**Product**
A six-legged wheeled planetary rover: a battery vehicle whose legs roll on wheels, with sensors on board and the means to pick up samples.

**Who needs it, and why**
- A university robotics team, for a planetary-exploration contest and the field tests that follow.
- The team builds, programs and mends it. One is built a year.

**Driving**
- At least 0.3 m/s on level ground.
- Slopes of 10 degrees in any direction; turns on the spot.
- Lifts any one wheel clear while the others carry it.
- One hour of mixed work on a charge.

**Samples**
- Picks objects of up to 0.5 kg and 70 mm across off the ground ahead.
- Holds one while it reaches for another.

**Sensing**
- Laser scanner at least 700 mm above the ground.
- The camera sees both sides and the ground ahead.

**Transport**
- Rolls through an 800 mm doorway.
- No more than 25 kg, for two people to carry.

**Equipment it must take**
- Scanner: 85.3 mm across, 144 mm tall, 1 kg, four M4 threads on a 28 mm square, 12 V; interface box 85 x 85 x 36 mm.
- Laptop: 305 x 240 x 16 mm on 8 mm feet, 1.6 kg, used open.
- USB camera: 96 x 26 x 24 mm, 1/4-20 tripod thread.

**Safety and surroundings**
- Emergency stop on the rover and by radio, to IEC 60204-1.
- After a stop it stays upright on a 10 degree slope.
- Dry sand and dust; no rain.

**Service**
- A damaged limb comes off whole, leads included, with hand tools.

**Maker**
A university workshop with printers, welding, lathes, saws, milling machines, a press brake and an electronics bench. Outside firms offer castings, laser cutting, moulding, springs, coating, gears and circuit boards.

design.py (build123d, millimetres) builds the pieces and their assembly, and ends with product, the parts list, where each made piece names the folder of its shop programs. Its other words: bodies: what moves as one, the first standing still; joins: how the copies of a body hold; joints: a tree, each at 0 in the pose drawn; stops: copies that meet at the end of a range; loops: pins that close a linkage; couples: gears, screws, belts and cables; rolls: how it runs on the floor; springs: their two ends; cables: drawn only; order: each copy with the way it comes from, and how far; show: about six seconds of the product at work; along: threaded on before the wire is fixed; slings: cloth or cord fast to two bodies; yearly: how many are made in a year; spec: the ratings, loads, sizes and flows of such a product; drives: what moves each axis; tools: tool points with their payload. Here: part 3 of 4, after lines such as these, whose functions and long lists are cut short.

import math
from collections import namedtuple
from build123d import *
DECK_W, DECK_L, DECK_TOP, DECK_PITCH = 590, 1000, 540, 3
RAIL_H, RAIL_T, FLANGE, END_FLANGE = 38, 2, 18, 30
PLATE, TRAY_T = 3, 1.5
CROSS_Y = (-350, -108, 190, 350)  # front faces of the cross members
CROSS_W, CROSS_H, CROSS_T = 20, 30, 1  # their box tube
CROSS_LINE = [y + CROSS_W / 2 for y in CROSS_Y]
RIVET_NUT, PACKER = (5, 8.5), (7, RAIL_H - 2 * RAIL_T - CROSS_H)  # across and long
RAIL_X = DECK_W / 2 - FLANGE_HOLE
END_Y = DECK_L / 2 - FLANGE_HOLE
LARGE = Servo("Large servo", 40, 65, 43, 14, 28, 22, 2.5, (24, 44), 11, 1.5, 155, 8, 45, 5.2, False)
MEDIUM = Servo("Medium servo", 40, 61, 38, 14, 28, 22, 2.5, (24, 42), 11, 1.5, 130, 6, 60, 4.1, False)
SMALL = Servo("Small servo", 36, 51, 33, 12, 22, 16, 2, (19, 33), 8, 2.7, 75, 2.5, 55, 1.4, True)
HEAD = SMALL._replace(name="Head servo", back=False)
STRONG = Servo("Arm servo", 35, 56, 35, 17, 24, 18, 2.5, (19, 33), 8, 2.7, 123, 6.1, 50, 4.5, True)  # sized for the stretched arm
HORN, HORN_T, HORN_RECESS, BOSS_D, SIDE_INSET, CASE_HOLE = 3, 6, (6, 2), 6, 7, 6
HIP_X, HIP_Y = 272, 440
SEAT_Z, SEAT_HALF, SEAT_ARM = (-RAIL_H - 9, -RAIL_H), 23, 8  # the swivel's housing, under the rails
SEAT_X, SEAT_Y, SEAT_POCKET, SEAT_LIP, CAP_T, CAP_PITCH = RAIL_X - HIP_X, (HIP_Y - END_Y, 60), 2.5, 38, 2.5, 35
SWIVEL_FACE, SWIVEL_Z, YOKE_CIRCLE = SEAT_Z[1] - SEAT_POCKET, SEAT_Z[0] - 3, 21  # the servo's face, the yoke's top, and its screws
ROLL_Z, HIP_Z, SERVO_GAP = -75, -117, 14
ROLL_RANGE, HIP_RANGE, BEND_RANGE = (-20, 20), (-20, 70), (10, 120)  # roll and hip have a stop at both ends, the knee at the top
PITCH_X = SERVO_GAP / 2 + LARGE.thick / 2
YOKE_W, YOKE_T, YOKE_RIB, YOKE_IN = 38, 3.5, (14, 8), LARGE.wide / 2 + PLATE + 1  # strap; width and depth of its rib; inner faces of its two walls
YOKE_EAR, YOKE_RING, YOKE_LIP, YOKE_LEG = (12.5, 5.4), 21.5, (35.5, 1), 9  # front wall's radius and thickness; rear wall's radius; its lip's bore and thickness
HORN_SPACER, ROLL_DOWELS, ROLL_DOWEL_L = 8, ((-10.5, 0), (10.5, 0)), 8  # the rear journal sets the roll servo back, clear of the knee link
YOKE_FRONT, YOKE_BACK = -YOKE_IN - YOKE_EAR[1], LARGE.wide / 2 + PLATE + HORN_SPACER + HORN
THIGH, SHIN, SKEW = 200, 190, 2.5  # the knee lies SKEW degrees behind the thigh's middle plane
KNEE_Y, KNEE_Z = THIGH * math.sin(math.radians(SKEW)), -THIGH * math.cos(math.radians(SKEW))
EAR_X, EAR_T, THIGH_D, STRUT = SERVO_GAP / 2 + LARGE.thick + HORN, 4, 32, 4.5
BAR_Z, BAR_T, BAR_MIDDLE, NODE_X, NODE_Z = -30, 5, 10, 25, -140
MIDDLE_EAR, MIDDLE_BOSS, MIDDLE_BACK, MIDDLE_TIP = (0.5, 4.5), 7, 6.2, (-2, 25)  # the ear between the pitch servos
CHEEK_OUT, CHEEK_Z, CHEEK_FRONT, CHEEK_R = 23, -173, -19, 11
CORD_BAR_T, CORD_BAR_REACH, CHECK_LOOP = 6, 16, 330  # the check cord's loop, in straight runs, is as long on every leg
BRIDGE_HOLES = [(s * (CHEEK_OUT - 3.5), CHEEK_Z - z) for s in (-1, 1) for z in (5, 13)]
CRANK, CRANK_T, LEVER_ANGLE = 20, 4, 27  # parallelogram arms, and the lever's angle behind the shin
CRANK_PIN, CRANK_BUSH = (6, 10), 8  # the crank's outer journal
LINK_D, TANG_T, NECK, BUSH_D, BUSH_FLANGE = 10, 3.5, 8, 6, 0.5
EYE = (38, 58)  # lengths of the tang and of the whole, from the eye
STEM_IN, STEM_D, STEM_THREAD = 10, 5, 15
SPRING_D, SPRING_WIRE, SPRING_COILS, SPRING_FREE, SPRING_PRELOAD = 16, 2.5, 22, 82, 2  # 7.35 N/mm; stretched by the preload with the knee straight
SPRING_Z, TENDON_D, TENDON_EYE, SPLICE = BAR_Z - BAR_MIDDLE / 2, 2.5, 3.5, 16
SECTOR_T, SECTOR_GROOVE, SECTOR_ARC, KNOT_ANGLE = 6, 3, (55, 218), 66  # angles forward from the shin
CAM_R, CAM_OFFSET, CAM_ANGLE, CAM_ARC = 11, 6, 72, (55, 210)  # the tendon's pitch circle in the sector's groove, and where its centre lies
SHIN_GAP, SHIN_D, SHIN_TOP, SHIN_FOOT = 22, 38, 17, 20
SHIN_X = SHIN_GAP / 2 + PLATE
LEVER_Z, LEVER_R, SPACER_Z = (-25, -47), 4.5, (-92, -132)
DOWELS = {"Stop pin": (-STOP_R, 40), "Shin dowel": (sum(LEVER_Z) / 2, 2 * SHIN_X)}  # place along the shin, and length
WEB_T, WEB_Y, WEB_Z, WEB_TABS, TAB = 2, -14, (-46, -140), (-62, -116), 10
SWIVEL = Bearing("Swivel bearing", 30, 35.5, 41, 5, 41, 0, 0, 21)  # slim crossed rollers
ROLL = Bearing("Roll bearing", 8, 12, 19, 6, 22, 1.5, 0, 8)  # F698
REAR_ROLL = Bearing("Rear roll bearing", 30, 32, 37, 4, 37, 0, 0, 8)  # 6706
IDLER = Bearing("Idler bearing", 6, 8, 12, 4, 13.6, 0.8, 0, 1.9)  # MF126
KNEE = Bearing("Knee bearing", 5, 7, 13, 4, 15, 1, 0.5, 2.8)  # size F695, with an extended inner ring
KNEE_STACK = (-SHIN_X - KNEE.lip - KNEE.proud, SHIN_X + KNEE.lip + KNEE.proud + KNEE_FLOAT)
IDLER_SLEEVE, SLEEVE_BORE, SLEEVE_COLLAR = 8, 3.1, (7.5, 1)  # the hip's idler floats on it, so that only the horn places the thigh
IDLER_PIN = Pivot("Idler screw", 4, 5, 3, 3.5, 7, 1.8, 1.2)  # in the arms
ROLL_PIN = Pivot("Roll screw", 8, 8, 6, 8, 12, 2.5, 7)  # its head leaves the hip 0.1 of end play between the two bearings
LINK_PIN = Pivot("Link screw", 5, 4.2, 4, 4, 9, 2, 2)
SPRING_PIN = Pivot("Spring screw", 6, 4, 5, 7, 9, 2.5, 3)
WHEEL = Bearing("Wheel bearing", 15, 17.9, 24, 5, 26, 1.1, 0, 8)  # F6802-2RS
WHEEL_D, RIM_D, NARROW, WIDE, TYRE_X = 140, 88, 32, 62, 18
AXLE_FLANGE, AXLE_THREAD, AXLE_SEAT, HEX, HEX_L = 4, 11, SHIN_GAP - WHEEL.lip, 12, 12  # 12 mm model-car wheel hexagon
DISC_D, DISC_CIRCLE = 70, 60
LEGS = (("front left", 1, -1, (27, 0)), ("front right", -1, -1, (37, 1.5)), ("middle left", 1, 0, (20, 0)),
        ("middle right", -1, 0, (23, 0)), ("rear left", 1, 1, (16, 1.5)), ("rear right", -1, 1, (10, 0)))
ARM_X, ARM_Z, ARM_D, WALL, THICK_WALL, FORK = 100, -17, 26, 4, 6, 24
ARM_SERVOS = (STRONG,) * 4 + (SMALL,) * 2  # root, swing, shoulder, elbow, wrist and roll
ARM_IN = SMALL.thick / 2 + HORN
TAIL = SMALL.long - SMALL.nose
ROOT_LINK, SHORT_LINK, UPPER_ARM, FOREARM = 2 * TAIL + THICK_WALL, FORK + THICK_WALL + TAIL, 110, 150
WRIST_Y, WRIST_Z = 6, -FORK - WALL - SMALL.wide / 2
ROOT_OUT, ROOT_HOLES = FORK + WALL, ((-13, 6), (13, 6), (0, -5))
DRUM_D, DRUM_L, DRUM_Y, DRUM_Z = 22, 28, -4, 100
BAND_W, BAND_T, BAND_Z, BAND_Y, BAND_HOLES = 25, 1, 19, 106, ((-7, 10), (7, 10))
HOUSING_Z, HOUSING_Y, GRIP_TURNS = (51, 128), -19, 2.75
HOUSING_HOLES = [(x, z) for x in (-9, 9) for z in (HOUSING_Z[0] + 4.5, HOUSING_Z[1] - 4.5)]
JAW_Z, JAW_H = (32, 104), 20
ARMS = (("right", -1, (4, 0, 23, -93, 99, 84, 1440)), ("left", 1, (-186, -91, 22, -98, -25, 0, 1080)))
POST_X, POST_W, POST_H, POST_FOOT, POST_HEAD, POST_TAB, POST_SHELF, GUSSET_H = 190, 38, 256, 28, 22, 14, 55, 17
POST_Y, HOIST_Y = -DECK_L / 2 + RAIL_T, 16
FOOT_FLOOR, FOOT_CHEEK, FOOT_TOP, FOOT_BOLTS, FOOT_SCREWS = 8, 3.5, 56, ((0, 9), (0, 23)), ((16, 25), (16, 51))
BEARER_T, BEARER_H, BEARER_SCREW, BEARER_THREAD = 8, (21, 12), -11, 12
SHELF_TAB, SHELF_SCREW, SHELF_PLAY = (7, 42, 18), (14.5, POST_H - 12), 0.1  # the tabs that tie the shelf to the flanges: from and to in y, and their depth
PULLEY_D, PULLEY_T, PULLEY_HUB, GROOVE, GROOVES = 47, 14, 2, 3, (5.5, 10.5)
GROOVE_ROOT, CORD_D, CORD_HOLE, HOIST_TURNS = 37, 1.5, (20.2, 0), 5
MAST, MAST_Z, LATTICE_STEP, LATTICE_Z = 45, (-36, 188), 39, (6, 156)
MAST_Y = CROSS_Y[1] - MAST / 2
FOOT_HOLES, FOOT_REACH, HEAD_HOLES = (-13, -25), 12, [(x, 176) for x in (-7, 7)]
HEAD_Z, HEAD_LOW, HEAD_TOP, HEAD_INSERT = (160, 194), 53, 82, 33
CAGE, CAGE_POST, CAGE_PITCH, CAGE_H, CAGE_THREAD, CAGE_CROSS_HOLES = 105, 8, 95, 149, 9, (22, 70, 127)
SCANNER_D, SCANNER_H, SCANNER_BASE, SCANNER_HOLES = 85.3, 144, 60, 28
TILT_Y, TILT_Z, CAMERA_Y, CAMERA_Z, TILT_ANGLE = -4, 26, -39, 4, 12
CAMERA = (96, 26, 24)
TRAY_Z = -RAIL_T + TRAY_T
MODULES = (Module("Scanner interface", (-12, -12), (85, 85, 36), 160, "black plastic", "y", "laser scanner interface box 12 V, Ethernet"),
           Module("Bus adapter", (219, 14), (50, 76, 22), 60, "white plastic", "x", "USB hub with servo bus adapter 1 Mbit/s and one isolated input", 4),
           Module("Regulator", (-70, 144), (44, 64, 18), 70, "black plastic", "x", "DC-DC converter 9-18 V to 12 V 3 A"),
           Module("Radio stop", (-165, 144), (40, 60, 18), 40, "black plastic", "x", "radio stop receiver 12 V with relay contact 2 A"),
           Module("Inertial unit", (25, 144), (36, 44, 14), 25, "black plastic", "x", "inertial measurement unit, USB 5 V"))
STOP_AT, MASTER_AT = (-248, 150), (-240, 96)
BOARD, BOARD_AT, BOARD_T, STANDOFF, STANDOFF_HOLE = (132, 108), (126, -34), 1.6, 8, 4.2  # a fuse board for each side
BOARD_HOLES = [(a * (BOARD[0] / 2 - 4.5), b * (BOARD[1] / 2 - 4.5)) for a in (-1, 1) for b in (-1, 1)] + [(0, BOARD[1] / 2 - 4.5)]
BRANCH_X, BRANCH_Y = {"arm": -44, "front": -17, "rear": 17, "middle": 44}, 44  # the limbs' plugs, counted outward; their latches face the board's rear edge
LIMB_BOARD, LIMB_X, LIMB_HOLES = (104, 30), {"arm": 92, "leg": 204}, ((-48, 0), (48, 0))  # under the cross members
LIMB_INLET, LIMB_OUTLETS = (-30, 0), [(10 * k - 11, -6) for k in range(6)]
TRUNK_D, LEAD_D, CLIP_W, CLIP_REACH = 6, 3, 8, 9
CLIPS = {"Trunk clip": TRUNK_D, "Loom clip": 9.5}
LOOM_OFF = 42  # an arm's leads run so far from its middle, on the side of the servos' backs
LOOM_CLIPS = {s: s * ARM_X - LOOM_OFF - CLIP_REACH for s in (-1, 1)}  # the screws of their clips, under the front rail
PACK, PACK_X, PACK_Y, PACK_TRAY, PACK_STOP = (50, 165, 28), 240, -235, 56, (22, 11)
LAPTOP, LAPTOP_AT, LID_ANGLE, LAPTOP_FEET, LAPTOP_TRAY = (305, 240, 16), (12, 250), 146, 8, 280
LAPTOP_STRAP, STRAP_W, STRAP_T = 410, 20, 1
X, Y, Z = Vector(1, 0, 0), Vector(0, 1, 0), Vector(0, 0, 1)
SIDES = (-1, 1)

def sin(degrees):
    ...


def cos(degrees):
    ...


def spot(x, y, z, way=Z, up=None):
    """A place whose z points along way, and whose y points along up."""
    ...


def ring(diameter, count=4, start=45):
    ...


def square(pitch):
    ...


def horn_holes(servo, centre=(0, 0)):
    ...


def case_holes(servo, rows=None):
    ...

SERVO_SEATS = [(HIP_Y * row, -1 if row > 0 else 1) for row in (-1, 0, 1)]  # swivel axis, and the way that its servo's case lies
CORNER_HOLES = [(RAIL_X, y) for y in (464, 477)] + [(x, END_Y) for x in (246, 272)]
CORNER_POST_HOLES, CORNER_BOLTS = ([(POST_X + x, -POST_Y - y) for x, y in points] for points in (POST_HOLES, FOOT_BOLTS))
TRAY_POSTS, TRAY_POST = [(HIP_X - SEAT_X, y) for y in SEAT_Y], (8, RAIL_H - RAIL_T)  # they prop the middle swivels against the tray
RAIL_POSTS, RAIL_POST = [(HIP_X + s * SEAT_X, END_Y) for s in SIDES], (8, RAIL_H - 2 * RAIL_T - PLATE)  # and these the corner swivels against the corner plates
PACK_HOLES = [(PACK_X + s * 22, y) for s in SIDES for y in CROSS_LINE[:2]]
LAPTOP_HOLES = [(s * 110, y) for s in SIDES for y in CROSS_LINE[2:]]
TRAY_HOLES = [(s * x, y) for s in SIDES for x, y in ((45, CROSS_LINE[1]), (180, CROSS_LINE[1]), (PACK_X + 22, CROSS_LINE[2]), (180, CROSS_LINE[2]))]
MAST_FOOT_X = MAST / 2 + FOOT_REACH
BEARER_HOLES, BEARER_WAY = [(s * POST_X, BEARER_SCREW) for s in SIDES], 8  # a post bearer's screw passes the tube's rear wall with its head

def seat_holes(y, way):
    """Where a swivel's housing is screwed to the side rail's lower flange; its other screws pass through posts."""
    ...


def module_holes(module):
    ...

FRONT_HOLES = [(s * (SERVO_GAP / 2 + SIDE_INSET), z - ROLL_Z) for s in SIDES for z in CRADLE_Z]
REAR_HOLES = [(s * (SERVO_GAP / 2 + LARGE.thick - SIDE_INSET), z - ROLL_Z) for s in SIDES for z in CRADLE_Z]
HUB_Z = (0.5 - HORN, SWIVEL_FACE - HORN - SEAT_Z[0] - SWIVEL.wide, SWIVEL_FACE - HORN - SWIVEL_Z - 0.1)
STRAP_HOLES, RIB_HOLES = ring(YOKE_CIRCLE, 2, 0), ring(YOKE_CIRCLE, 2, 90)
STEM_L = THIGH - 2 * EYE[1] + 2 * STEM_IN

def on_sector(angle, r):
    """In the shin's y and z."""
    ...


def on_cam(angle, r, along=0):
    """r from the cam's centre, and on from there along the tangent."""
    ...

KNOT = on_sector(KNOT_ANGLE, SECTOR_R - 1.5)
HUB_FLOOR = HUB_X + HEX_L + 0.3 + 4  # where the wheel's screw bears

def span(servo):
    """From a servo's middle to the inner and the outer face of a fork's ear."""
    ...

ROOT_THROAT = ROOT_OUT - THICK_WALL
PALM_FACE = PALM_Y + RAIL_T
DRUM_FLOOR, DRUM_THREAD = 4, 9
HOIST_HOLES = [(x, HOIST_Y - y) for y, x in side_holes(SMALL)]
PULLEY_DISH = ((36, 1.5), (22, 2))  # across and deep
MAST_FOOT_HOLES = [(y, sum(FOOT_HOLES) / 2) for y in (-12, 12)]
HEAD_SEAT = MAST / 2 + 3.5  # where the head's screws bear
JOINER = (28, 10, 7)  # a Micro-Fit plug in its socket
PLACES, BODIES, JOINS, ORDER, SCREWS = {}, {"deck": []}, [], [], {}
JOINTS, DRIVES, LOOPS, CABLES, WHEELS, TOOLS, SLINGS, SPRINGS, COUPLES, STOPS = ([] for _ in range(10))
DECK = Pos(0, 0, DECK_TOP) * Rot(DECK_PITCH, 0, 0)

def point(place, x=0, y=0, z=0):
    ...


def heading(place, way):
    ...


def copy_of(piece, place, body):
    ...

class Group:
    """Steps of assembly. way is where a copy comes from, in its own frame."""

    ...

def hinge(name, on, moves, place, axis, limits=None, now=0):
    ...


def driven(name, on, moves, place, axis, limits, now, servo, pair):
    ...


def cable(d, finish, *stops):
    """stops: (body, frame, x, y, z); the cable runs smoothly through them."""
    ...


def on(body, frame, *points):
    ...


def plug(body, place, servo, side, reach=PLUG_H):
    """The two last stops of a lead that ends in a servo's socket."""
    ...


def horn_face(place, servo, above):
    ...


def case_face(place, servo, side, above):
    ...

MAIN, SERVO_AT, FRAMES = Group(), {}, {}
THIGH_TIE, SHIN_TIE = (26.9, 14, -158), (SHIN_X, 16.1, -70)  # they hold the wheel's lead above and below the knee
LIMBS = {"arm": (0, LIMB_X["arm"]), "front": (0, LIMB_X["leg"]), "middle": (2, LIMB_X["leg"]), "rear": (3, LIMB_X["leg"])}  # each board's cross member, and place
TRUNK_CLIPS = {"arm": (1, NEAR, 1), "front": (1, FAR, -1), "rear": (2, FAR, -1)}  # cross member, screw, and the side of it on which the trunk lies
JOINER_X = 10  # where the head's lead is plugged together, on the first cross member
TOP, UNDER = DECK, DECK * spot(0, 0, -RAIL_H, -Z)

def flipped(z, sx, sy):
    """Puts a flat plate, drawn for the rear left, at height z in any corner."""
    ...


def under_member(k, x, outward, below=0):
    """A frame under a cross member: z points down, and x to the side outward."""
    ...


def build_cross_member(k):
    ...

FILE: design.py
def build_frame():
    corners, tabs = [(sx, sy) for sx in SIDES for sy in SIDES], [(s * MAST_FOOT_X, z) for s in SIDES for z in FOOT_HOLES]
    members, bed = [build_cross_member(k) for k in range(len(CROSS_Y))], Group("mast seat")
    bed.add(members[0], Y)
    for s in SIDES:
        bed.put("Post bearer", DECK * spot(s * POST_X - BEARER_T / 2, POST_Y, 0, X), "deck", -X)
    bed.screws("Cap", 4, 10, DECK * spot(0, CROSS_Y[0] + CROSS_T, 0, Y), BEARER_HOLES, "deck", 35)
    for s in SIDES:
        bed.put("Mast bearer", DECK * spot(s * MAST / 2, MAST_Y, sum(FOOT_HOLES) / 2, Z * s, Y), "deck", Y)
    bed.add(members[1], Y)
    for y, way in ((CROSS_Y[0] + CROSS_W + RAIL_T, Y), (CROSS_Y[1] - RAIL_T, -Y)):
        bed.screws("Button", 3, 8, DECK * spot(0, y, 0, way), tabs, "deck")
    MAIN.put("Side rail left", DECK, "deck")
    for group in (bed, *members[2:]):
        MAIN.add(group, -X, 40)
    MAIN.put("Side rail right", DECK, "deck", -X)
    for s in SIDES:
        ends = [(s * RAIL_X, y) for y in CROSS_LINE]
        MAIN.screws("Button", 3, 8, TOP, ends, "deck")
        MAIN.several("Packer", DECK * Pos(0, 0, RAIL_T - RAIL_H), ends, "deck", X * -s, 15)
        MAIN.screws("Button", 3, 12, UNDER, [(-x, y) for x, y in ends], "deck")
    for sx, sy in corners:
        MAIN.put("Corner plate", flipped(-RAIL_T - PLATE, sx, sy), "deck", Y, 50)
    MAIN.put("Front rail", DECK, "deck", -Y)
    MAIN.put("Rear rail", DECK * Rot(0, 0, 180), "deck", -Y)
    for sx, sy in corners:
        MAIN.several("Rail post", DECK * Pos(0, 0, RAIL_T - RAIL_H), [(sx * x, sy * y) for x, y in RAIL_POSTS], "deck", Y * -sy, 40)
    MAIN.screws("Button", 3, 6, TOP, [(sx * x, sy * y) for sx, sy in corners for x, y in CORNER_HOLES], "deck")
    MAIN.screws("Button", 3, 6, TOP, [(sx * x, sy * y) for sx, sy in corners for x, y in CORNER_POST_HOLES[::1 if sy < 0 else 3]], "deck")
    for s in SIDES:
        for limb, (k, x) in LIMBS.items():
            board = FRAMES[limb, s] = under_member(k, s * x, s, PACKER[1])
            MAIN.several("Packer", under_member(k, s * x, s), LIMB_HOLES, "deck")
            MAIN.put("Limb board", board, "deck", Z, 20)
            MAIN.screws("Button", 3, 12, board * Pos(0, 0, BOARD_T), LIMB_HOLES, "deck")
        for limb, (k, x, way) in TRUNK_CLIPS.items():
            clip = FRAMES[limb + " clip", s] = under_member(k, s * x, s * way)
            MAIN.put("Trunk clip", clip, "deck", Z, 20)
            MAIN.screws("Button", 3, 8, clip * Pos(0, 0, 2), [(0, 0)], "deck")
        clip = FRAMES["loom clip", s] = DECK * spot(LOOM_CLIPS[s], -END_Y, -RAIL_H, -Z, -Y)
        MAIN.put("Loom clip", clip, "deck", Z, 20)
        MAIN.bolts("Button", 10, clip * Pos(0, 0, 2), [(0, 0)], 2 + RAIL_T, then=Y * -30)
    joiner = MAIN.put("Lead joiner", DECK * Pos(JOINER_X, CROSS_LINE[0], -RAIL_T), "deck", Z, 20)
    MAIN.tie("Joiner tie", DECK * spot(JOINER_X, CROSS_LINE[0], -RAIL_T + JOINER[2], X, Y), "deck", joiner, "Cross member-1")


def shin_angle(axis, thigh, out):
    """The angle behind the hip's own vertical at which the inner edge of the tread stands on the floor."""
    knee = point(axis * Rot(-thigh, 0, 0), out * (TYRE_X + 11.5), 0, -THIGH)[2]
    lean, upright = heading(axis, Y)[2], heading(axis, Z)[2]
    return math.degrees(math.acos((knee / math.hypot(lean, upright) - WHEEL_D / 2) / SHIN) - math.atan2(lean, upright))


def stance(side, row, angles):
    """A leg's frame, that frame as rolled, the side of it on which the wheel lies, and the shin's angle."""
    leg, out = DECK * Pos(side * HIP_X, row * HIP_Y, 0) * Rot(0, 0, 180 * (row > 0)), -side if row > 0 else side
    rolled = leg * Pos(0, 0, ROLL_Z) * Rot(0, -out * angles[1], 0) * Pos(0, 0, -ROLL_Z)
    return leg, rolled, out, shin_angle(rolled * Pos(0, 0, HIP_Z), angles[0], out)


SPRING_Y = -THIGH_D / 2 - SPRING_PIN.long / 2
Tendon = namedtuple("Tendon", "line run touch length")


def tendon_at(bend):
    """Spring and tendon in the thigh. line: from the spring's screw along -z; run: to where it touches the cam; touch: that angle on the shin; length: on to the knot."""
    y, z = on_sector(CAM_ANGLE - bend - SKEW, CAM_OFFSET)
    reach = Vector(KNEE_Y + y - SPRING_Y, SPRING_Z - KNEE_Z - z)
    run, lean = math.sqrt(reach.length ** 2 - CAM_R ** 2), math.degrees(math.atan2(reach.X, reach.Y) - math.asin(CAM_R / reach.length))
    touch = 90 + bend + SKEW - lean
    return Tendon(Pos(0, SPRING_Y, SPRING_Z) * Rot(lean, math.degrees(math.atan2(SECTOR_T / 2, run)), 0), run, touch, run + CAM_R * math.radians(touch - KNOT_ANGLE))


def stretch(bend):
    return SPRING_PRELOAD + tendon_at(bend).length - tendon_at(0).length


def spring_length(pair):
    """One spring serves all knees. It is drawn as stretched in each pair of legs; each tendon is knotted to suit."""
    bends = [angles[0] + stance(side, row, angles)[3] for name, side, row, angles in LEGS if name.startswith(pair)]
    return round(SPRING_FREE + stretch(sum(bends) / len(bends)))


SPRING_L = {f"{pair.capitalize()} knee spring": spring_length(pair) for pair in ("front", "middle", "rear")}


def build_shin(name, at, out, wide):
    """out: the side of the shin on which the wheel lies."""
    shin, wheel, thigh = (f"{name} {part}" for part in ("shin", "wheel", "thigh"))
    group, face = Group(shin, at), lambda x, way: at * spot(x, 0, 0, X * way)
    knee = lambda s: face(KNEE_STACK[s > 0] - s * KNEE.proud, -s)
    inner = group.put("Inner shin plate", face(-out * (SHIN_X - PLATE / 2) - PLATE / 2, 1), shin)
    group.bearing(KNEE, knee(-out), inner, shin, thigh, "glue")
    servo = at * spot(-out * (SHIN_X + MEDIUM.thick / 2), 0, -SHIN, X * out, -Z)
    pair = group.servo(MEDIUM, servo, shin, wheel, -Z)
    group.put("Wheel axle", horn_face(servo, MEDIUM, 0), wheel)
    group.screws("Cap", 2.5, 8, horn_face(servo, MEDIUM, AXLE_FLANGE), horn_holes(MEDIUM), wheel)
    pinned = Group(name + " lever", at)
    lever = pinned.put("Knee lever", at, shin)
    dowels = [pinned.put(piece, face(-length / 2, 1) * Pos(0, z), shin) for piece, (z, length) in DOWELS.items()]
    JOINS.extend([dowel, lever, "press"] for dowel in dowels)
    group.add(pinned, X * out, 45)
    group.put("Knee sleeve", face(KNEE_STACK[0] + KNEE.wide + 2 * KNEE.proud, 1), thigh, Z * out)
    group.several("Shin spacer", face(-out * SHIN_GAP / 2, out), [(0, z) for z in SPACER_Z], shin, Z, 40)
    screws = [(0, z) for z in LEVER_Z + SPACER_Z]
    group.screws("Button", 3, 10, face(-out * SHIN_X, -out), screws, shin)
    group.put("Shin web", at * spot(0, WEB_Y + WEB_T / 2, 0, -Y), shin, X * out)
    cover = Group(f"{name} outer plate", at)
    outer = cover.put("Outer shin plate", face(out * (SHIN_X - PLATE / 2) - PLATE / 2, 1), shin)
    cover.bearing(KNEE, knee(out), outer, shin, thigh, "glue")
    cover.bearing(WHEEL, horn_face(servo, MEDIUM, AXLE_SEAT), outer, shin, wheel)
    group.add(cover, X * out)
    group.screws("Button", 3, 10, face(out * SHIN_X, out), screws, shin)
    group.screws("Cap", 2.5, 8, case_face(servo, MEDIUM, 1, PLATE), case_holes(MEDIUM), shin, 35)  # last, where the axle and its bearing have led the servo
    group.tie("Shin tie", at * Pos(out * SHIN_TIE[0], *SHIN_TIE[1:]) * Rot(0, 0, 90 + 90 * out), shin, outer)
    hub = at * spot(0, 0, -SHIN, X * out, -Z)
    tyred, size = Group(wheel, hub), "Wide" if wide else "Narrow"
    rim_copy = tyred.put(size + " rim", hub, wheel)
    tyre = tyred.put(size + " tyre", spot(*hub.position, Vector(heading(hub, Z))), wheel, -Z, 80)
    JOINS.append([tyre, rim_copy, "glue"])
    WHEELS.append([wheel, tyre])
    SERVO_AT[wheel] = servo
    return group, tyred, hub, pair, dowels[0]


def build_link(name, at):
    """at lies on the crank pin, with the link along -z."""
    body, group = name + " link", Group(name + " link", at)
    x = 0.1 + BUSH_FLANGE + TANG_T / 2
    eye = group.put("Link eye", at * Pos(x, 0, 0) * Rot(180, 0, 0), body)
    JOINS.append([group.put("Link bush", at * spot(0.1, 0, 0, X), body, -Z, 10), eye, "press"])
    group.put("Link stem", at * Pos(x, 0, STEM_IN - EYE[1] - STEM_L), body, -Z, 15)
    group.put("Thin nut M5", at * spot(x, 0, -EYE[1], -Z), body, Z, STEM_L)
    group.put("Thin nut M5", at * Pos(x, 0, EYE[1] - THIGH), body, -Z, 15)
    eye = group.put("Link eye", at * Pos(x, 0, -THIGH), body, -Z, 15)
    JOINS.append([group.put("Link bush", at * spot(0.1, 0, -THIGH, X), body, -Z, 10), eye, "press"])
    return group


def build_swivel(name, leg):
    """The housing with its bearing, hub and servo, and the yoke under it."""
    yoke, group = name + " yoke", Group(name + " leg", leg)
    servo, low = leg * spot(0, 0, SWIVEL_FACE + MEDIUM.thick / 2, -Z, -Y), leg * spot(0, 0, SEAT_Z[0], -Z, -Y)
    housing = group.put("Swivel housing", leg, "deck")
    group.bearing(SWIVEL, leg * Pos(0, 0, SEAT_Z[0]), housing, "deck", yoke)
    group.put("Swivel cap", low, "deck", Z, 10)
    group.screws("Sunk", 2.5, 8, low * Pos(0, 0, CAP_T), square(CAP_PITCH), "deck")
    group.put("Swivel hub", horn_face(servo, MEDIUM, 0), yoke, -Z, 15)
    pair = group.servo(MEDIUM, servo, "deck", yoke, -Z)
    group.screws("Sunk", 2.5, 10, horn_face(servo, MEDIUM, HUB_Z[2]), horn_holes(MEDIUM), yoke)
    group.screws("Button", 2.5, 12, low, case_holes(MEDIUM), "deck")  # after the horn's, where the hub has led the servo
    group.put("Thrust ring", leg * Pos(0, 0, SWIVEL_Z), yoke, -Z, 10)
    bridge = Group(yoke, leg)
    yoke_copy = bridge.put("Hip yoke", leg, yoke)
    bridge.bearing(ROLL, leg * spot(0, YOKE_FRONT - ROLL.lip, ROLL_Z, Y), yoke_copy, yoke, name + " hip")
    bridge.bearing(REAR_ROLL, leg * spot(0, YOKE_IN + YOKE_LIP[1] + REAR_ROLL.wide, ROLL_Z, -Y), yoke_copy, yoke, name + " hip")
    group.add(bridge, -Z, 40)
    group.screws("Sunk", 3, 14, leg * spot(0, 0, SWIVEL_Z - YOKE_RIB[1], -Z), RIB_HOLES, yoke)
    group.screws("Button", 3, 8, leg * spot(0, 0, SWIVEL_Z - YOKE_T, -Z), STRAP_HOLES, yoke)
    return group, servo, pair, yoke_copy


def build_roll(name, group, case, horn):
    """The roll servo brings its journal through the rear bearing; the roll plate's screw is driven through the front one."""
    yoke, hip = name + " yoke", name + " hip"
    drive, face = Group(name + " roll drive", case), horn_face(horn, LARGE, HORN_SPACER)
    journal = drive.put("Horn spacer", horn_face(horn, LARGE, 0), hip)
    JOINS.extend([dowel, journal, "press"] for dowel in drive.several("Roll dowel", face * Pos(0, 0, PLATE - ROLL_DOWEL_L - 0.2), ROLL_DOWELS, hip))
    pair = drive.servo(LARGE, case, yoke, hip, -Z, horn=horn)
    drive.screws("Sunk", 2.5, 12, face, horn_holes(LARGE), hip)
    group.add(drive, -Z, 30)
    group.screws("Button", 2.5, 8, case_face(case, LARGE, 1, PLATE), case_holes(LARGE), yoke)  # where the journal has led the servo
    plate = group.put("Roll plate", face, hip, Z, 5, -Y * 50)
    group.screws("Cap", 4, 10, face * Pos(0, 0, PLATE), [(0, 0)], hip, 65)
    return pair, plate


def build_spring(name, group, at_thigh, bend):
    """The spring hangs on the thigh's cross bar, and its tendon runs round the knee's cam: it bears 1.7 N m at a bend of 30 degrees, 2.1 at 63, 1.9 at 97 and 1.7 at the stop.
    As the knee servo sets the shin's angle to the hip, it relieves the hip and the knee servo by that much each, and a lifted leg holds no more than that against it."""
    thigh, tendon, piece = name + " thigh", name + " tendon", name.split()[0].capitalize() + " knee spring"
    top = at_thigh * tendon_at(bend).line * Pos(0, 0, (SPRING_PIN.d + SPRING_WIRE) / 2)
    end = FRAMES[tendon] = top * Pos(0, 0, -SPRING_L[piece])
    group.put(SPRING_PIN.name, at_thigh * spot(0, -THIGH_D / 2 - SPRING_PIN.long, SPRING_Z, -Y), thigh, Z, 15)
    spring = group.put(piece, end, thigh, Z, 2, -Y * 40)
    group.wind("Tendon eye", end, tendon, "threaded")
    rate = (stretch(BEND_RANGE[1]) - stretch(0)) / BEND_RANGE[1]  # the cam's mean take-up
    JOINTS.append({"name": tendon, "type": "slide", "on": thigh, "moves": tendon, "at": point(end), "axis": heading(end, -Z),
                   "range": [round(rate * (b - bend), 1) for b in (0, BEND_RANGE[1])]})
    COUPLES.append({"follows": tendon, "drive": name + " knee pivot", "ratio": round(rate, 4), "cable": True})
    SPRINGS.append({"copy": spring, "from": [thigh, point(top)], "to": [tendon, point(end)]})

def build_leg(name, side, row, angles):
    yoke, hip, thigh, crank, link, shin, wheel = (f"{name} {part}" for part in ("yoke", "hip", "thigh", "crank", "link", "shin", "wheel"))
    (leg, rolled, out, back), (thigh_angle, spread) = stance(side, row, angles), angles
    axis, bend = rolled * Pos(0, 0, HIP_Z), thigh_angle + back
    at_thigh, at_crank = axis * Rot(-thigh_angle - SKEW, 0, 0), axis * Rot(back + LEVER_ANGLE, 0, 0)
    at_link = at_crank * Pos(0, 0, -CRANK) * Rot(-LEVER_ANGLE - bend, 0, 0)
    at_shin = axis * Rot(-thigh_angle, 0, 0) * Pos(0, 0, -THIGH) * Rot(bend, 0, 0)
    roll_at, roll_horn = (frame * spot(0, YOKE_BACK + LARGE.thick / 2, ROLL_Z, -Y, Z) for frame in (leg, rolled))
    hip_at, knee_at = (rolled * spot(s * PITCH_X, 0, HIP_Z, X, -Z) for s in (1, -1))
    shin_group, wheel_group, hub, wheel_pair, stop_pin = build_shin(name, at_shin, out, row == 0)
    shin_group.frame = at_thigh

    knee_group = Group(name + " knee drive", at_thigh)
    knee_pair = knee_group.servo(LARGE, knee_at, hip, crank, horn=at_crank * spot(-PITCH_X, 0, 0, X))
    crank_at = at_crank * spot(-CRANK_T, 0, 0, X)
    crank_copy = knee_group.put("Knee crank", crank_at, crank)
    knee_group.screws("Sunk", 2.5, 8, crank_at * Pos(0, 0, CRANK_T), horn_holes(LARGE), crank)
    knee_group.add(build_link(name, at_link), X, 20)
    knee_group.put(LINK_PIN.name, at_link * spot(LINK_PIN.long, 0, 0, X), crank, Z, 12)

    # The thigh's three ears line both pitch servos up; the plates that join their cases go on afterwards.
    group = Group(hip, leg)
    thigh_copy = group.put("Thigh", at_thigh, thigh)
    JOINS.append([group.put("Crank bush", at_thigh * spot(MIDDLE_EAR[0], 0, 0, X), thigh, Z, 60), thigh_copy, "press"])
    group.add(knee_group, Y)
    JOINS.append([group.put("Crank pin", at_crank * spot(MIDDLE_EAR[1] - CRANK_PIN[1], 0, 0, X), crank, Z, 65), crank_copy, "glue"])
    group.bearing(IDLER, at_thigh * spot(-EAR_X - EAR_T - IDLER.lip, 0, 0, X), thigh_copy, thigh, hip)
    boss = axis * spot(HORN - EAR_X - LARGE.boss, 0, 0, -X)
    group.put("Idler sleeve", boss, hip, Z, 12)
    group.screws("Button", 3, 12, boss * Pos(0, 0, IDLER_SLEEVE), [(0, 0)], hip)
    group.add(shin_group, -Z, 80)
    group.put("Knee pin", at_thigh * spot(KNEE_STACK[1], KNEE_Y, KNEE_Z, X), thigh, Z, 60)
    group.put("Lock nut M5", at_thigh * spot(-CHEEK_OUT, KNEE_Y, KNEE_Z, -X), thigh, Z, 12)
    group.put(LINK_PIN.name, at_link * spot(LINK_PIN.long, 0, -THIGH, X), shin, Z, 25)
    hip_pair = group.servo(LARGE, hip_at, hip, thigh, -Y, 60, at_thigh * spot(PITCH_X, 0, 0, X))
    group.screws("Button", 2.5, 8, at_thigh * spot(EAR_X + EAR_T, 0, 0, X), horn_holes(LARGE), thigh)
    front = rolled * spot(0, -LARGE.wide / 2, ROLL_Z, -Y)
    pivot_plate = group.put("Pivot plate", front, hip)
    group.screws("Sunk", 2.5, 8, front * Pos(0, 0, PLATE), FRONT_HOLES, hip)
    build_spring(name, group, at_thigh, bend)
    bridge = at_thigh * spot(0, CHEEK_FRONT, 0, -Y)
    group.put("Knee bridge", bridge, thigh)
    group.screws("Button", 2.5, 8, bridge * Pos(0, 0, PLATE), BRIDGE_HOLES, thigh)
    group.put("Cord bar", at_thigh * Pos(0, THIGH_D / 2, NODE_Z - CORD_BAR_T / 2), thigh, Y, 30)
    group.screws("Cap", 3, 40, at_thigh * spot(0, -THIGH_D / 2, NODE_Z, -Y), [(s * NODE_X, 0) for s in SIDES], thigh)
    group.tie("Thigh tie", at_thigh * Pos(out * THIGH_TIE[0], *THIGH_TIE[1:]) * Rot(0, 0, 90 + 90 * out), thigh, thigh_copy)

    whole, swivel_at, swivel_pair, yoke_copy = build_swivel(name, leg)
    roll_pair, roll_plate = build_roll(name, whole, roll_at, roll_horn)
    whole.add(group, -Z, 80)
    whole.put(ROLL_PIN.name, front * Pos(0, 0, PLATE + ROLL_PIN.long), hip, Z, 20)
    whole.screws("Cap", 2.5, 8, rolled * spot(0, LARGE.wide / 2 + PLATE, ROLL_Z, Y), REAR_HOLES, hip)
    whole.add(wheel_group, Z, 30)
    whole.put("Washer M4", hub * Pos(0, 0, HUB_FLOOR), wheel, Z, 60)
    whole.screws("Cap", 4, 14, hub * Pos(0, 0, HUB_FLOOR + 0.8), [(0, 0)], wheel)
    if row:
        whole.put("Hub disc", hub * Pos(0, 0, TYRE_X + NARROW), wheel)
        whole.screws("Tapping", 2.2, 6.5, hub * Pos(0, 0, TYRE_X + NARROW + TRAY_T), ring(DISC_CIRCLE, 6, 0), wheel)
    MAIN.add(whole, -Z, 60)
    MAIN.screws("Cap", 3, 8, TOP * Pos(0, 0, RAIL_T - RAIL_H), [(side * x, y) for x, y in seat_holes(*SERVO_SEATS[row + 1])], "deck", 50)
    if row:
        MAIN.screws("Cap", 3, 45, TOP, [(side * x, row * y) for x, y in RAIL_POSTS], "deck")

    driven(name + " swivel", "deck", yoke, leg * Pos(0, 0, SEAT_Z[0]), Z, (-90, 90), 0, MEDIUM, swivel_pair)
    driven(name + " roll", yoke, hip, leg * Pos(0, 0, ROLL_Z), Y, ROLL_RANGE, -out * spread, LARGE, roll_pair)
    STOPS.extend({"joint": name + " roll", "at": end, "between": [roll_plate, yoke_copy]} for end in JOINTS[-1]["range"])
    driven(name + " hip", hip, thigh, axis, -X, HIP_RANGE, thigh_angle, LARGE, hip_pair)
    STOPS.extend({"joint": name + " hip", "at": end, "between": [thigh_copy, pivot_plate]} for end in JOINTS[-1]["range"])
    # The knee servo works the shin past the hip, so it turns with the hip too. The controller's range is that of the bend, which keeps crank and link off dead centre at every hip angle.
    hinge(name + " knee", hip, crank, axis, X)
    driven(name + " knee pivot", thigh, shin, at_shin, X, BEND_RANGE, bend, LARGE, knee_pair)
    DRIVES[-1].update({"by": knee_pair, "with": name + " hip"})
    STOPS.append({"joint": name + " knee pivot", "at": JOINTS[-1]["range"][1], "between": [stop_pin, thigh_copy]})
    hinge(name + " crank pin", crank, link, at_link, X)
    LOOPS.append({"between": [link, shin], "at": point(at_link, 0, 0, -THIGH), "axis": heading(rolled, X)})
    driven(wheel, shin, wheel, hub, Z * out * (-1 if row > 0 else 1), None, 0, MEDIUM, wheel_pair)
    FRAMES[name] = (leg, at_thigh, at_shin, out, swivel_at, roll_at, hip_at, knee_at, rolled, bend)


def arm_servo(joint):
    """A servo whose output is the x of joint, with its case toward +z."""
    return joint * spot(0, 0, 0, X, -Z)


def build_arm_link(piece, at, body, horn=None, *cases):
    """A printed link with its sleeves and its bush. horn: the servo that its fork fits; cases: each servo that it grips, and that servo's place."""
    group = Group(f"{piece.lower()} {len(PLACES.get(piece, ())) + 1}", at)
    link, sleeves = group.put(piece, at, body), []
    if horn:
        inner, _ = span(horn)
        sleeves += group.several(f"Ear sleeve M{horn.thread}", at * spot(inner, 0, 0, X), horn_holes(horn), body, Z, 6)
        JOINS.append([group.put("Idler bush", at * spot(-inner, 0, 0, -X), body, Z, 6), link, "press"])
    for servo, place in cases:
        for s in SIDES:
            sleeves += group.several(f"Cheek sleeve M{servo.thread}", case_face(place, servo, s, 0), case_holes(servo, servo.rows[1:]), body, Z, 6)
    JOINS.extend([sleeve, link, "glue"] for sleeve in sleeves)
    return group


def grip_case(group, servo, place, body):
    for s in SIDES:
        group.screws("Cap", servo.thread, 8, case_face(place, servo, s, HORN), case_holes(servo, servo.rows[1:]), body)


def grip_horn(group, servo, at, body, case_body):
    group.screws("Cap", servo.thread, 8, at * spot(span(servo)[1], 0, 0, X), horn_holes(servo), body)
    group.put(IDLER_PIN.name, at * spot(-servo.thick / 2 - servo.boss - IDLER_PIN.long, 0, 0, -X), case_body, Z, 12)


def build_gripper(name, group, at, hand):
    drum, face = name + " drum", lambda y: at * spot(0, y, 0, Y, Z)
    group.put("Palm", at, hand)
    group.screws("Cap", 2, 6, at * Pos(0, 0, RAIL_T), horn_holes(SMALL), hand)
    winch, servo = Group(name + " winch", at), at * spot(DRUM_L / 2 + ARM_IN, DRUM_Y, DRUM_Z, -X)
    pair = winch.servo(SMALL, servo, hand, drum)
    drum_at = horn_face(servo, SMALL, 0) * Rot(0, 0, 90)
    winch.put("Band drum", drum_at, drum)
    winch.screws("Cap", 2, 8, drum_at * Pos(0, 0, DRUM_FLOOR), horn_holes(SMALL), drum)
    winch.put("Drum housing", at, hand, -X, 50)
    winch.screws("Cap", 2, 8, case_face(servo, SMALL, 1, HORN), case_holes(SMALL), hand)
    group.add(winch, -Y, 20)
    group.screws("Tapping", 2.9, 9.5, face(PALM_FACE), HOUSING_HOLES[1::2], hand)
    group.put("Jaw block", at * Pos(0, PALM_FACE, 0), hand, Y)
    group.screws("Tapping", 2.9, 13, face(PALM_FACE + 3), HOUSING_HOLES[::2], hand)
    SLINGS.append([group.wind("Band", at, hand, "threaded"), hand, drum])
    group.bolts("Button", 8, face(PALM_FACE + BAND_T), BAND_HOLES, BAND_T + RAIL_T, hand)
    group.screws("Button", 2.5, 8, at * spot(0, DRUM_Y - DRUM_D / 2 - BAND_T, DRUM_Z, -Y), [(0, 0)], drum)
    # The drum turns on the way the band is laid over it, and takes in 214 of the loop's 322: down to the jaw.
    driven(name + " grip", hand, drum, servo, -Z, (0, 360 * GRIP_TURNS), 0, SMALL, pair)
    TOOLS.append({"on": f"Jaw block-{len(TOOLS) + 1}", "at": point(at, 0, PALM_FACE + JAW_H + 30, sum(JAW_Z) / 2), "payload_kg": 0.5})
    SERVO_AT[drum] = servo


def build_arm(name, side, angles):
    name += " arm"
    bodies = ["deck"] + [f"{name} {part}" for part in ("root", "swing", "upper", "fore", "wrist", "hand")]
    root = DECK * Pos(side * ARM_X, -DECK_L / 2 - ROOT_OUT, ARM_Z)
    mount, links, axes = root * Rot(90, 0, 0), [root * Rot(angles[0], 0, 0)], [root]
    chain = (("swing", "Short link", ROOT_LINK, -90), ("shoulder", "Upper arm", SHORT_LINK, 90), ("elbow", "Forearm", UPPER_ARM, 0), ("wrist", "Wrist fork", FOREARM, 0))
    for (_, _, length, twist), angle in zip(chain, angles[1:]):
        axes.append(links[-1] * Pos(0, 0, -length) * Rot(0, 0, twist))
        links.append(axes[-1] * Rot(angle, 0, 0))
    first, roll = links[0] * spot(0, 0, 0, X, Z), links[-1] * spot(0, WRIST_Y, WRIST_Z, -Y, X)
    SERVO_AT[name] = [first, *map(arm_servo, axes[1:]), roll]
    servos = list(zip(ARM_SERVOS, SERVO_AT[name]))
    group = Group(name, mount)
    pair = group.servo(STRONG, first, bodies[1], "deck", horn=mount * spot(0, 0, 0, X))
    # The arms share one space: either root stops about 40 degrees short of upright while the other arm lies folded above it.
    driven(name + " root", "deck", bodies[1], root, X, (-190, 10), angles[0], STRONG, pair)
    group.add(build_arm_link("Cross coupler", links[0], bodies[1], None, *servos[:2]), -Z, 20)
    grip_case(group, STRONG, first, bodies[1])
    for k, (joint, piece, _, _) in enumerate(chain, 1):
        (servo, place), at = servos[k], links[k]
        pair = group.servo(servo, place, bodies[k], bodies[k + 1], Y, 20, arm_servo(at))
        grip_case(group, servo, place, bodies[k])
        group.add(build_arm_link(piece, at, bodies[k + 1], servo, servos[k + 1]), -Z, 40)
        grip_horn(group, servo, at, bodies[k + 1], bodies[k])
        driven(f"{name} {joint}", bodies[k], bodies[k + 1], axes[k], X, (-100, 100), angles[k], servo, pair)
        FRAMES[bodies[k + 1]] = at
    hand = links[-1] * spot(0, WRIST_Y - ARM_IN, WRIST_Z, -Y, -Z) * Rot(0, 0, angles[5])
    pair = group.servo(SMALL, roll, bodies[5], bodies[6], Y, 60, hand * Pos(0, 0, -ARM_IN))
    grip_case(group, SMALL, roll, bodies[5])
    driven(name + " roll", bodies[5], bodies[6], hand, Z, (-90, 90), angles[5], SMALL, pair)
    FRAMES[bodies[6]] = hand
    build_gripper(name, group, hand, bodies[6])
    MAIN.add(build_arm_link("Root fork", mount, "deck", STRONG), Z, 40)
    MAIN.bolts("Sunk", 14, mount * Pos(0, 0, -ROOT_THROAT), ROOT_HOLES, THICK_WALL + RAIL_T, travel=40)
    MAIN.add(group, Y if angles[0] < -90 else Z, 60)  # a folded arm is lowered into its fork
    grip_horn(MAIN, STRONG, mount, "deck", bodies[1])


def build_hoist(name, side):
    at, body = DECK * Pos(side * POST_X, POST_Y, 0), name + " pulley"
    group, servo = Group(name + " hoist", at), at * spot(0, HOIST_Y, POST_H + SMALL.wide / 2, X * -side, -Y)
    flanges = [at * spot(s * POST_W / 2, 0, 0, X * s) for s in SIDES]
    group.put("Hoist post", at, "deck")
    for s, face in zip(SIDES, flanges):
        group.bolts("Button", 10, face, [(s * SHELF_SCREW[0], SHELF_SCREW[1])], 2 * RAIL_T + SHELF_PLAY)
    pair = group.servo(SMALL, servo, "deck", body, X * -side)
    group.screws("Cap", 2, 6, at * spot(0, 0, POST_H - RAIL_T, -Z), HOIST_HOLES, "deck")
    MAIN.put("Post foot", at, "deck")
    MAIN.screws("Cap", 4, 25, at * Pos(0, 0, FOOT_FLOOR), FOOT_BOLTS, "deck")
    MAIN.add(group, Z)
    for s, face in zip(SIDES, flanges):
        MAIN.screws("Sunk", 2.5, 8, face, [(s * y, z) for y, z in FOOT_SCREWS], "deck")
    MAIN.put("Pulley", horn_face(servo, SMALL, 0), body)
    MAIN.screws("Cap", 2, 16, horn_face(servo, SMALL, PULLEY_T - PULLEY_DISH[1][1]), horn_holes(SMALL), body)
    SERVO_AT[body] = servo
    return body, servo, pair


def build_front():
    """The posts go on first, as the folded arm covers the screws of their feet."""
    hoists = [build_hoist(name, side) for name, side, _ in ARMS]
    for arm in ARMS:
        build_arm(*arm)
    for (name, side, angles), (pulley, servo, pair) in zip(ARMS, hoists):
        driven(name + " hoist", "deck", pulley, servo, Z * -side, (0, 360 * HOIST_TURNS), angles[6], SMALL, pair)


def build_mast():
    at = DECK * Pos(0, MAST_Y, 0)
    mast = Group("mast", at)
    mast.put("Mast", at, "deck")
    head = mast.put("Mast head", at, "deck")
    for s in SIDES:
        mast.bolts("Button", 10, at * spot(0, s * HEAD_SEAT, 0, Y * s), HEAD_HOLES, HEAD_SEAT - MAST / 2 + RAIL_T)
    for p in square(2 * HEAD_INSERT):  # knurled, and pressed in hot
        JOINS.append([mast.put("Insert M3", at * Pos(*p, HEAD_Z[1]), "deck", Z, 8), head, "press"])
    MAIN.add(mast, Z, 50)
    for s in SIDES:
        MAIN.bolts("Button", 10, at * spot(s * (MAST / 2 + RAIL_T), 0, 0, X * s), MAST_FOOT_HOLES, 2 * RAIL_T)

    floor = at * Pos(0, 0, HEAD_Z[1])
    cage, scanner = Group("scanner cage", at), floor * Pos(0, 0, PLATE)
    cage.put("Cage floor", floor, "deck")
    pair = [copy_of("Scanner base", scanner, "deck"), copy_of("Scanner head", scanner, "scanner head")]
    cage.step(pair, scanner, Z, 20)
    cage.screws("Cap", 4, 10, floor * Rot(180, 0, 0), square(SCANNER_HOLES), "deck")
    posts = [cage.put("Cage post", scanner * Pos(*p), "deck") for p in square(CAGE_PITCH)]
    cage.screws("Button", 3, 10, floor * Rot(180, 0, 0), square(CAGE_PITCH), "deck")
    for z in (8, CAGE_H - 12):  # they hold the head's leads to the rear left post
        cage.tie("Post tie", scanner * Pos(CAGE_PITCH / 2 - CAGE_POST / 2, CAGE_PITCH / 2, z), "deck", posts[-1])
    MAIN.add(cage, Z, 20)
    MAIN.screws("Button", 3, 8, scanner, square(2 * HEAD_INSERT), "deck")
    hinge("scanner", "deck", "scanner head", scanner * Pos(0, 0, SCANNER_BASE), Z)
    DRIVES.append({"joint": "scanner", "by": pair, "rated": 0.05, "peak": 0.1, "speed": 3600})

    roof = scanner * Pos(0, 0, CAGE_H)
    top, pan = Group("camera head", at), roof * spot(0, 0, PLATE + SMALL.thick / 2, Z, -Y)
    top.put("Cage roof", roof, "deck")
    pan_pair = top.servo(HEAD, pan, "deck", "pan head")
    top.screws("Cap", 2, 8, case_face(pan, SMALL, -1, PLATE), case_holes(SMALL), "deck")
    table = roof * Pos(0, 0, PLATE + SMALL.thick + HORN)
    top.put("Pan bracket", table, "pan head")
    top.screws("Cap", 2, 6, table * Pos(0, 0, RAIL_T), horn_holes(SMALL), "pan head")
    axis = table * Pos(0, TILT_Y, TILT_Z) * Rot(TILT_ANGLE, 0, 0)
    tilt, horn = table * spot(0, TILT_Y, TILT_Z, X, -Y), axis * spot(0, 0, 0, X, -Y)
    tilt_pair = top.servo(HEAD, tilt, "pan head", "camera", horn=horn)
    top.screws("Cap", 2, 6, case_face(tilt, SMALL, -1, RAIL_T), case_holes(SMALL), "pan head")
    eye = Group("camera", axis)
    eye.put("Camera bracket", axis, "camera")
    eye.put("Camera", axis * Pos(0, CAMERA_Y, CAMERA_Z), "camera")
    eye.put("Tripod screw", axis * spot(0, CAMERA_Y, CAMERA_Z - RAIL_T, -Z), "camera", Z, 10)
    top.add(eye, X)
    top.screws("Cap", 2, 6, horn_face(horn, SMALL, RAIL_T), horn_holes(SMALL), "camera")
    MAIN.add(top, Z, 20)
    MAIN.screws("Button", 3, 10, roof * Pos(0, 0, PLATE), square(CAGE_PITCH), "deck")
    driven("camera pan", "deck", "pan head", table, Z, (-150, 150), 0, SMALL, pan_pair)
    driven("camera tilt", "pan head", "camera", axis, X, (-60, 60), TILT_ANGLE, SMALL, tilt_pair)
    SERVO_AT.update({"pan": pan, "tilt": tilt})
    FRAMES.update({"mast": at, "camera": axis})


def build_equipment():
    under, top = DECK * Pos(0, 0, -RAIL_T), DECK * Pos(0, 0, TRAY_Z)
    group = Group("electronics")
    tray = group.put("Electronics tray", under, "deck")
    for s in SIDES:
        JOINS.extend([post, tray, "press"] for post in group.several("Standoff M3", under * Pos(s * BOARD_AT[0], BOARD_AT[1]), BOARD_HOLES, "deck", -Z))
    for module in MODULES:
        group.put(module.name, top * Pos(*module.at), "deck")
        group.screws("Button", 3, 6, under * spot(*module.at, 0, -Z), module_holes(module), "deck")
    group.put("Stop button", top * Pos(*STOP_AT), "deck")
    group.put("Stop button nut", under * spot(*STOP_AT, 0, -Z), "deck")
    group.put("Master switch", top * Pos(*MASTER_AT), "deck", -Z)
    group.put("Master switch nut", top * Pos(*MASTER_AT), "deck")
    for s in SIDES:
        board = FRAMES["board", s] = under * Pos(s * BOARD_AT[0], BOARD_AT[1], STANDOFF)
        group.put("Fuse board", board, "deck")
        group.screws("Button", 3, 6, board * Pos(0, 0, BOARD_T), BOARD_HOLES, "deck")
    posts = [(s * x, y) for x, y in TRAY_POSTS for s in SIDES]
    MAIN.several("Tray post", DECK * Pos(0, 0, -RAIL_H), posts, "deck", Z, 45)
    MAIN.add(group, Z)
    MAIN.screws("Button", 3, 8, top, TRAY_HOLES, "deck")
    MAIN.screws("Cap", 3, 45, top, posts, "deck")
    for s in SIDES:
        tray = MAIN.put("Battery tray", under * Pos(s * PACK_X, 0), "deck")
        MAIN.screws("Button", 3, 8, top, [(s * x, y) for x, y in PACK_HOLES], "deck")
        pack = MAIN.put("Battery pack", top * Pos(s * PACK_X, PACK_Y), "deck")
        MAIN.tie("Pack strap", top * Pos(s * PACK_X, PACK_Y), "deck", pack, tray)  # straps close by hook and loop
    tray = MAIN.put("Laptop tray", under, "deck")
    MAIN.screws("Button", 3, 8, top, LAPTOP_HOLES, "deck")
    laptop = MAIN.put("Laptop", top * Pos(*LAPTOP_AT), "deck")
    MAIN.tie("Laptop strap", top * Pos(LAPTOP_AT[0], LAPTOP_STRAP), "deck", laptop, tray)


build_frame()
for leg_row in LEGS:
    build_leg(*leg_row)
build_equipment()
build_mast()
build_front()


# ---------------------------------------------------------------- leads and cords
BLACK, RED, WHITE = "black rubber", "#c0281e rubber", "white rubber"
MODULE = {m.name: m for m in MODULES}
# The slack of a leg's leads, inboard of its swivel, behind it and in z. The middle legs' boards lie furthest off, so their loop is the longest
SWIVEL_LOOP = {"front": ((58, 128, -84), (60, 138, -122)), "middle": ((60, 214, -88), (82, 210, -126), (98, 178, -148), (82, 138, -150)), "rear": ((54, 84, -88), (54, 120, -122))}


def deck(*points):
    return on("deck", DECK, *points)


def from_board(side, at, rise=20):
    return on("deck", FRAMES["board", side], (*at, BOARD_T), (*at, rise))


def outlet(limb, side, k):
    return on("deck", FRAMES[limb, side], *[(*LIMB_OUTLETS[k], z) for z in (BOARD_T, 12)])


def through_clip(frame, d, way):
    """way: the sign of the deck's y in which the leads run."""
    x, y, z = point(DECK.inverse() * frame, CLIP_REACH, 0, d / 2 + 1.1)
    return deck(*[(x, y + way * dy, z) for dy in (-24, -10, 10, 24)])


def port(name, side, end, reach=12):
    """The two last stops of a lead that ends in a module's socket."""
    (x, y), (w, d, _), across = MODULE[name].at, MODULE[name].size, MODULE[name].sockets == "x"
    return deck(*[(x + a, y + b, TRAY_Z + 7) for out in (reach, -5) for a, b in [(side * (w / 2 + out), end * d / 4)[::1 if across else -1]]])


def strand(stops, k, count):
    """The stops of one of count leads that run side by side through stops."""
    points, lay, out = [Vector(point(*stop[1:])) for stop in stops], None, []
    for n, (stop, p) in enumerate(zip(stops, points)):
        way = (points[min(n + 1, len(points) - 1)] - points[max(n - 1, 0)]).normalized()
        lay = (way.cross(Vector(1, 2, 3)) if lay is None else lay - way * lay.dot(way)).normalized()
        shift = (lay * cos(360 * k / count) + way.cross(lay) * sin(360 * k / count)) * (LEAD_D / 2 / sin(180 / count))
        out.append((stop[0], Pos(p + shift), 0, 0, 0))
    return out


def length_of(stops):
    points = [point(*stop[1:]) for stop in stops]
    return sum(map(math.dist, points, points[1:]))


def wire_trunks(side):
    """From each plug of a fuse board, down through the tray's window and under the cross members, to a limb's board."""
    for limb, (k, _) in LIMBS.items():
        x, y, way = side * (BOARD_AT[0] + BRANCH_X[limb]), BOARD_AT[1] + BRANCH_Y, 1 if CROSS_Y[k] > 0 else -1
        inlet, line = point(DECK.inverse() * FRAMES[limb, side], *LIMB_INLET)[0], CROSS_LINE[k]
        arch = [*from_board(side, (side * BRANCH_X[limb], BRANCH_Y)), *deck((x, y + 6, 41), (x, y + 21, 47), (x, y + 36, 41), (x, y + 42, 26))]
        dive = deck((x, y + 42, -12), (x, y + 35, -29), (x, y + 18, -36)) if way < 0 else deck((x, y + 46, 2), (x, y + 64, -24))
        clip = through_clip(FRAMES[limb + " clip", side], TRUNK_D, way) if limb in TRUNK_CLIPS else []
        hook = deck((inlet, line - way * 52, -68), (inlet, line - way * 24, -78), (inlet, line - way * 6, -70), (inlet, line, -55))
        cable(TRUNK_D, BLACK, *arch, *dive, *clip, *hook, *on("deck", FRAMES[limb, side], (*LIMB_INLET, BOARD_T)))

def wire_leg(name, side, row, _):
    leg, thigh, shin, out, swivel, roll, hip, knee, rolled, bend = FRAMES[name]
    inboard, limb = -out, name.split()[0]
    yoke_body, hip_body, thigh_body, shin_body = (f"{name} {part}" for part in ("yoke", "hip", "thigh", "shin"))
    x, y, _ = point(leg.inverse() * FRAMES[limb, side], *LIMB_OUTLETS[0])
    cable(LEAD_D, BLACK, *outlet(limb, side, 0), *on("deck", leg, (x, y - 12, -60), (x, y - 31, -50), (inboard * 62, 40, -26)), *plug("deck", swivel, MEDIUM, inboard, 14))
    # This loop lets the leg swivel a quarter turn each way.
    loop = on("deck", leg, *[(inboard * a, b, c) for a, b, c in SWIVEL_LOOP[limb]]) + on(yoke_body, leg, (inboard * 50, 108, -142), (inboard * 43, 90, -140))
    lead = lambda k, *stops: cable(LEAD_D, BLACK, *outlet(limb, side, k + 1), *strand(loop, k, 4), *stops)
    pitch = lambda s: on(yoke_body, leg, (s * 48, 72, -104)) + on(hip_body, rolled, (s * 36, 50, HIP_Z + 30)) + plug(hip_body, hip if s > 0 else knee, LARGE, -1)
    lead(0, *on(yoke_body, leg, (inboard * 44, 66, -122)), *plug(yoke_body, roll, LARGE, inboard, 12))
    lead(1, *pitch(inboard))
    lead(2, *on(yoke_body, leg, (inboard * 20, 82, -131), (out * 26, 82, -124)), *pitch(out))
    # Between its two ties the wheel's lead bows out beside the knee: 140 of it for the 112 that they lie apart when the knee is straight.
    bow = (on(thigh_body, thigh, (out * 17, 23, -169)) + on(shin_body, shin * Rot(-bend / 2, 0, 0), (out * (34 + bend / 4), 46 + 0.3 * bend, -4))
           + on(shin_body, shin, (out * 12, 29, -57)))
    lead(3, *on(yoke_body, leg, (inboard * 16, 72, -137)), *on(hip_body, rolled, (out * 26, 54, HIP_Z - 27), (out * 38, 34, HIP_Z - 41)),
         *on(thigh_body, thigh, (out * 32, 24, -72), (out * 18, 21, -104), (out * 16, 16, -134), (out * 15.2, *THIGH_TIE[1:])), *bow,
         *on(shin_body, shin, (out * 9.3, *SHIN_TIE[1:]), (out * 7, 11, -100), (inboard * 2, 27, -130), (inboard * 26, 38, -152)),
         *plug(shin_body, SERVO_AT[name + " wheel"], MEDIUM, -out, 8))
    # The tendon lies in the sector's groove, passes out through its rim and is knotted.
    (line, run, touch, _), middle = tendon_at(bend), -SECTOR_T / 2
    wrap = [(middle, *on_cam(touch - k * (touch - KNOT_ANGLE - 12) / 5, CAM_R)) for k in range(1, 6)]
    cable(TENDON_D, "#e6dcc0 fabric", *on(name + " tendon", FRAMES[name + " tendon"], (0, 0, 1 - SPLICE)), *on(thigh_body, thigh * line, (0, 0, 4 - run), (0, 0, -run)),
          *on(shin_body, shin, *wrap, (middle + 1, *KNOT), (4, *KNOT)))
    # A knotted loop lies round the cord bar and the upper spacer. It is taut at a bend of 5 degrees, so the spring cannot pull the knee past straight.
    crown = THIGH_D / 2 + CORD_BAR_REACH
    around = (on(thigh_body, thigh, (-7, crown + 13, -146), (-8, crown + 4, NODE_Z + 6), (-8, crown - 4, NODE_Z + 2), (-8, crown - 1, -154))
              + on(shin_body, shin, (-3, 24, -48), (-2, 6, -70), (-2, -5, -88), (-2, -3, -97), (-1, 6, -97)))
    knotted = lambda drop: on(shin_body, shin, (-6, 0.4 * drop, -drop)) + around + on(shin_body, shin, (-6, 0.4 * drop, -drop - 2))
    drop = min(range(SHIN // 3, SHIN), key=lambda z: abs(length_of(knotted(z)) - CHECK_LOOP))  # the slacker the loop, the lower its knot hangs
    cable(3.5, "white fabric", *knotted(drop), *on(shin_body, shin, (-6, 0.4 * drop + 28, -drop - 4)))


def wire_arm(name, side, _):
    """A lead to each strong servo, and one that goes on from the wrist to the roll servo and the drum."""
    arm, lane = name + " arm", side * ARM_X - LOOM_OFF
    bodies = [f"{arm} {part}" for part in ("root", "root", "swing", "upper", "fore", "wrist")]
    servos, wrist, hand, drum = SERVO_AT[arm], FRAMES[arm + " wrist"], FRAMES[arm + " hand"], SERVO_AT[arm + " drum"]
    by = lambda k, *points: on(bodies[k], servos[k], *points)
    into = lambda k, s: plug(bodies[k], servos[k], ARM_SERVOS[k], s)
    # The leads run behind the servos, pass beside their plugs, and cross each joint on its axis.
    on_from = lambda k, beside: by(k, beside, (0, 0, -LOOM_OFF)) + by(k + 1, (11, -56, -35))
    runs = (deck(((lane + side * 106) / 2, -386, -76)) + through_clip(FRAMES["loom clip", side], CLIPS["Loom clip"], -1)[:3] + deck((lane - 15, -518, -38), (lane - 11, -528, -24)),
            by(0, (5, -2, -37), (25, -28, -29)), by(1, (35, -29, -53), (-12, 7, -57)) + by(2, (-27, -40, -44)), on_from(2, (-18, -20, -47)), on_from(3, (-1, -37, -41)))
    arches = ((-1, (-4, -6, -41), (-6, -17, -33)), (1, (23, -38, -35), (10, -24, -34)), (-1, (-17, -31, -43), (-8, -23, -34)), *[(1, (9, -34, -37), (7, -25, -33))] * 2)
    spine = [stop for run in runs for stop in run]
    for k, (s, *arch) in enumerate(arches):
        cable(LEAD_D, BLACK, *outlet("arm", side, k), *strand(spine, k, len(arches))[:sum(map(len, runs[:k + 1]))], *by(k, *arch), *into(k, s))
    cable(LEAD_D, BLACK, *into(4, -1)[::-1], *by(4, (-1, -17, -34), (0, 0, -48)), *on(bodies[5], wrist, (-61, 1, -20), (-46, 34, -38), (-30, 40, -40)), *into(5, -1))
    cable(LEAD_D, BLACK, *into(5, 1)[::-1], *on(bodies[5], wrist, (-20, 56, -54), (-22, 66, -74), (-28, 40, -88), (-38, -6, -82)),
          *on(arm + " hand", hand, (68, 2, 46), (74, 2, 70)), *plug(arm + " hand", drum, SMALL, -1))

    post, winch = DECK * Pos(side * POST_X, POST_Y, 0), SERVO_AT[name + " pulley"]
    fall = [(40, 36, 272), (40, 22, 250), (27, -3, 230), (-2, -9, 196), (-28, 4, 150), (-30, 34, 70)] if side > 0 else [(-38, 37, 270), (-40, 36, 236), (-52, 20, 150), (-44, 26, 60)]
    cable(4 if side > 0 else LEAD_D, WHITE if side > 0 else BLACK, *plug("deck", winch, SMALL, -side)[::-1], *on("deck", post, *fall),
          *deck((side * 172, -446, 10), (side * 152, -418, -30), (side * 138, -378, -62), (side * 132, -354, -64)), *outlet("arm", side, 5)[::-1])
    if side > 0:  # the head's servos are chained to the left hoist's
        cable(4, WHITE, *plug("deck", winch, SMALL, side)[::-1], *on("deck", post, (36, 44, 258), (22, 50, 242), (-12, 38, 230), (-26, 20, 218), (-23, -4, 204), (2, -5, 172), (24, -3, 142), (26, 24, 112), (12, 48, 60)),
              *deck((186, -410, 12), (130, -352, 4), (70, CROSS_LINE[0], 2), (JOINER_X + 28, CROSS_LINE[0], 1.5), (JOINER_X + 10, CROSS_LINE[0], 1.5)))
    groove, wrap = -side * (ARM_IN + GROOVES[0]), ring(GROOVE_ROOT + CORD_D, 12, -120)[:11]
    slack = deck((160, -503, 120), (150, -470, 44), (90, -452, 28), (-40, -462, 40)) if side > 0 else []
    cable(CORD_D, "#2a1c18 fabric", *on("deck", post, *[(groove, HOIST_Y + y, POST_H + SMALL.wide / 2 + z) for y, z in wrap]), *slack,
          *on(arm + " fore", FRAMES[arm + " fore"], (-ARM_IN - 1, 0, TAIL - FOREARM + 13)))


def wire_head():
    mast, pan, tilt = FRAMES["mast"], SERVO_AT["pan"], SERVO_AT["tilt"]
    down = lambda k: on("deck", mast, *[(57.6 - k, 47.5, z) for z in (342, 320, 225, 203)], (58, 50 - k, 186), (44 + k, 46 - k, 120), (40 + k, 40 - k, 44))
    cable(LEAD_D, BLACK, *deck((JOINER_X - 10, CROSS_LINE[0], 1.5), (JOINER_X - 24, CROSS_LINE[0], 1.5), (-28, -322, 1), (-10, -280, -2), (26, -200, -2), (34, -124, 8)), *down(0)[::-1],
          *on("deck", mast, (46, 40, 366)), *plug("deck", pan, HEAD, -1))
    cable(LEAD_D, BLACK, *plug("deck", pan, HEAD, 1)[::-1], *on("deck", mast, (-40, 44, 380), (-32, 56, 420)), *on("pan head", mast, (-8, 40, 448)), *plug("pan head", tilt, HEAD, 1))
    cable(3, BLACK, *on("camera", FRAMES["camera"], (0, CAMERA_Y + CAMERA[1] / 2, CAMERA_Z + 19), (4, -8, 27)), *on("pan head", mast, (14, 24, 456), (40, 54, 450), (50, 62, 412)), *on("deck", mast, (28, 50, 378), (52, 52, 364)),
          *down(4), *deck((54, -102, 12), (90, -104, 5), (170, -104, 5), (214, -70, 6), (252, -34, 8), (268, -16, 7)), *port("Bus adapter", 1, -1))
    cable(5, BLACK, *on("deck", mast, (0, SCANNER_D / 2, 212), (0, 62, 208), (-8, 68, 170), (-30, 50, 70)), *deck((-33, -88, 28), (-33, -81, 11)), *port("Scanner interface", -1, -1))
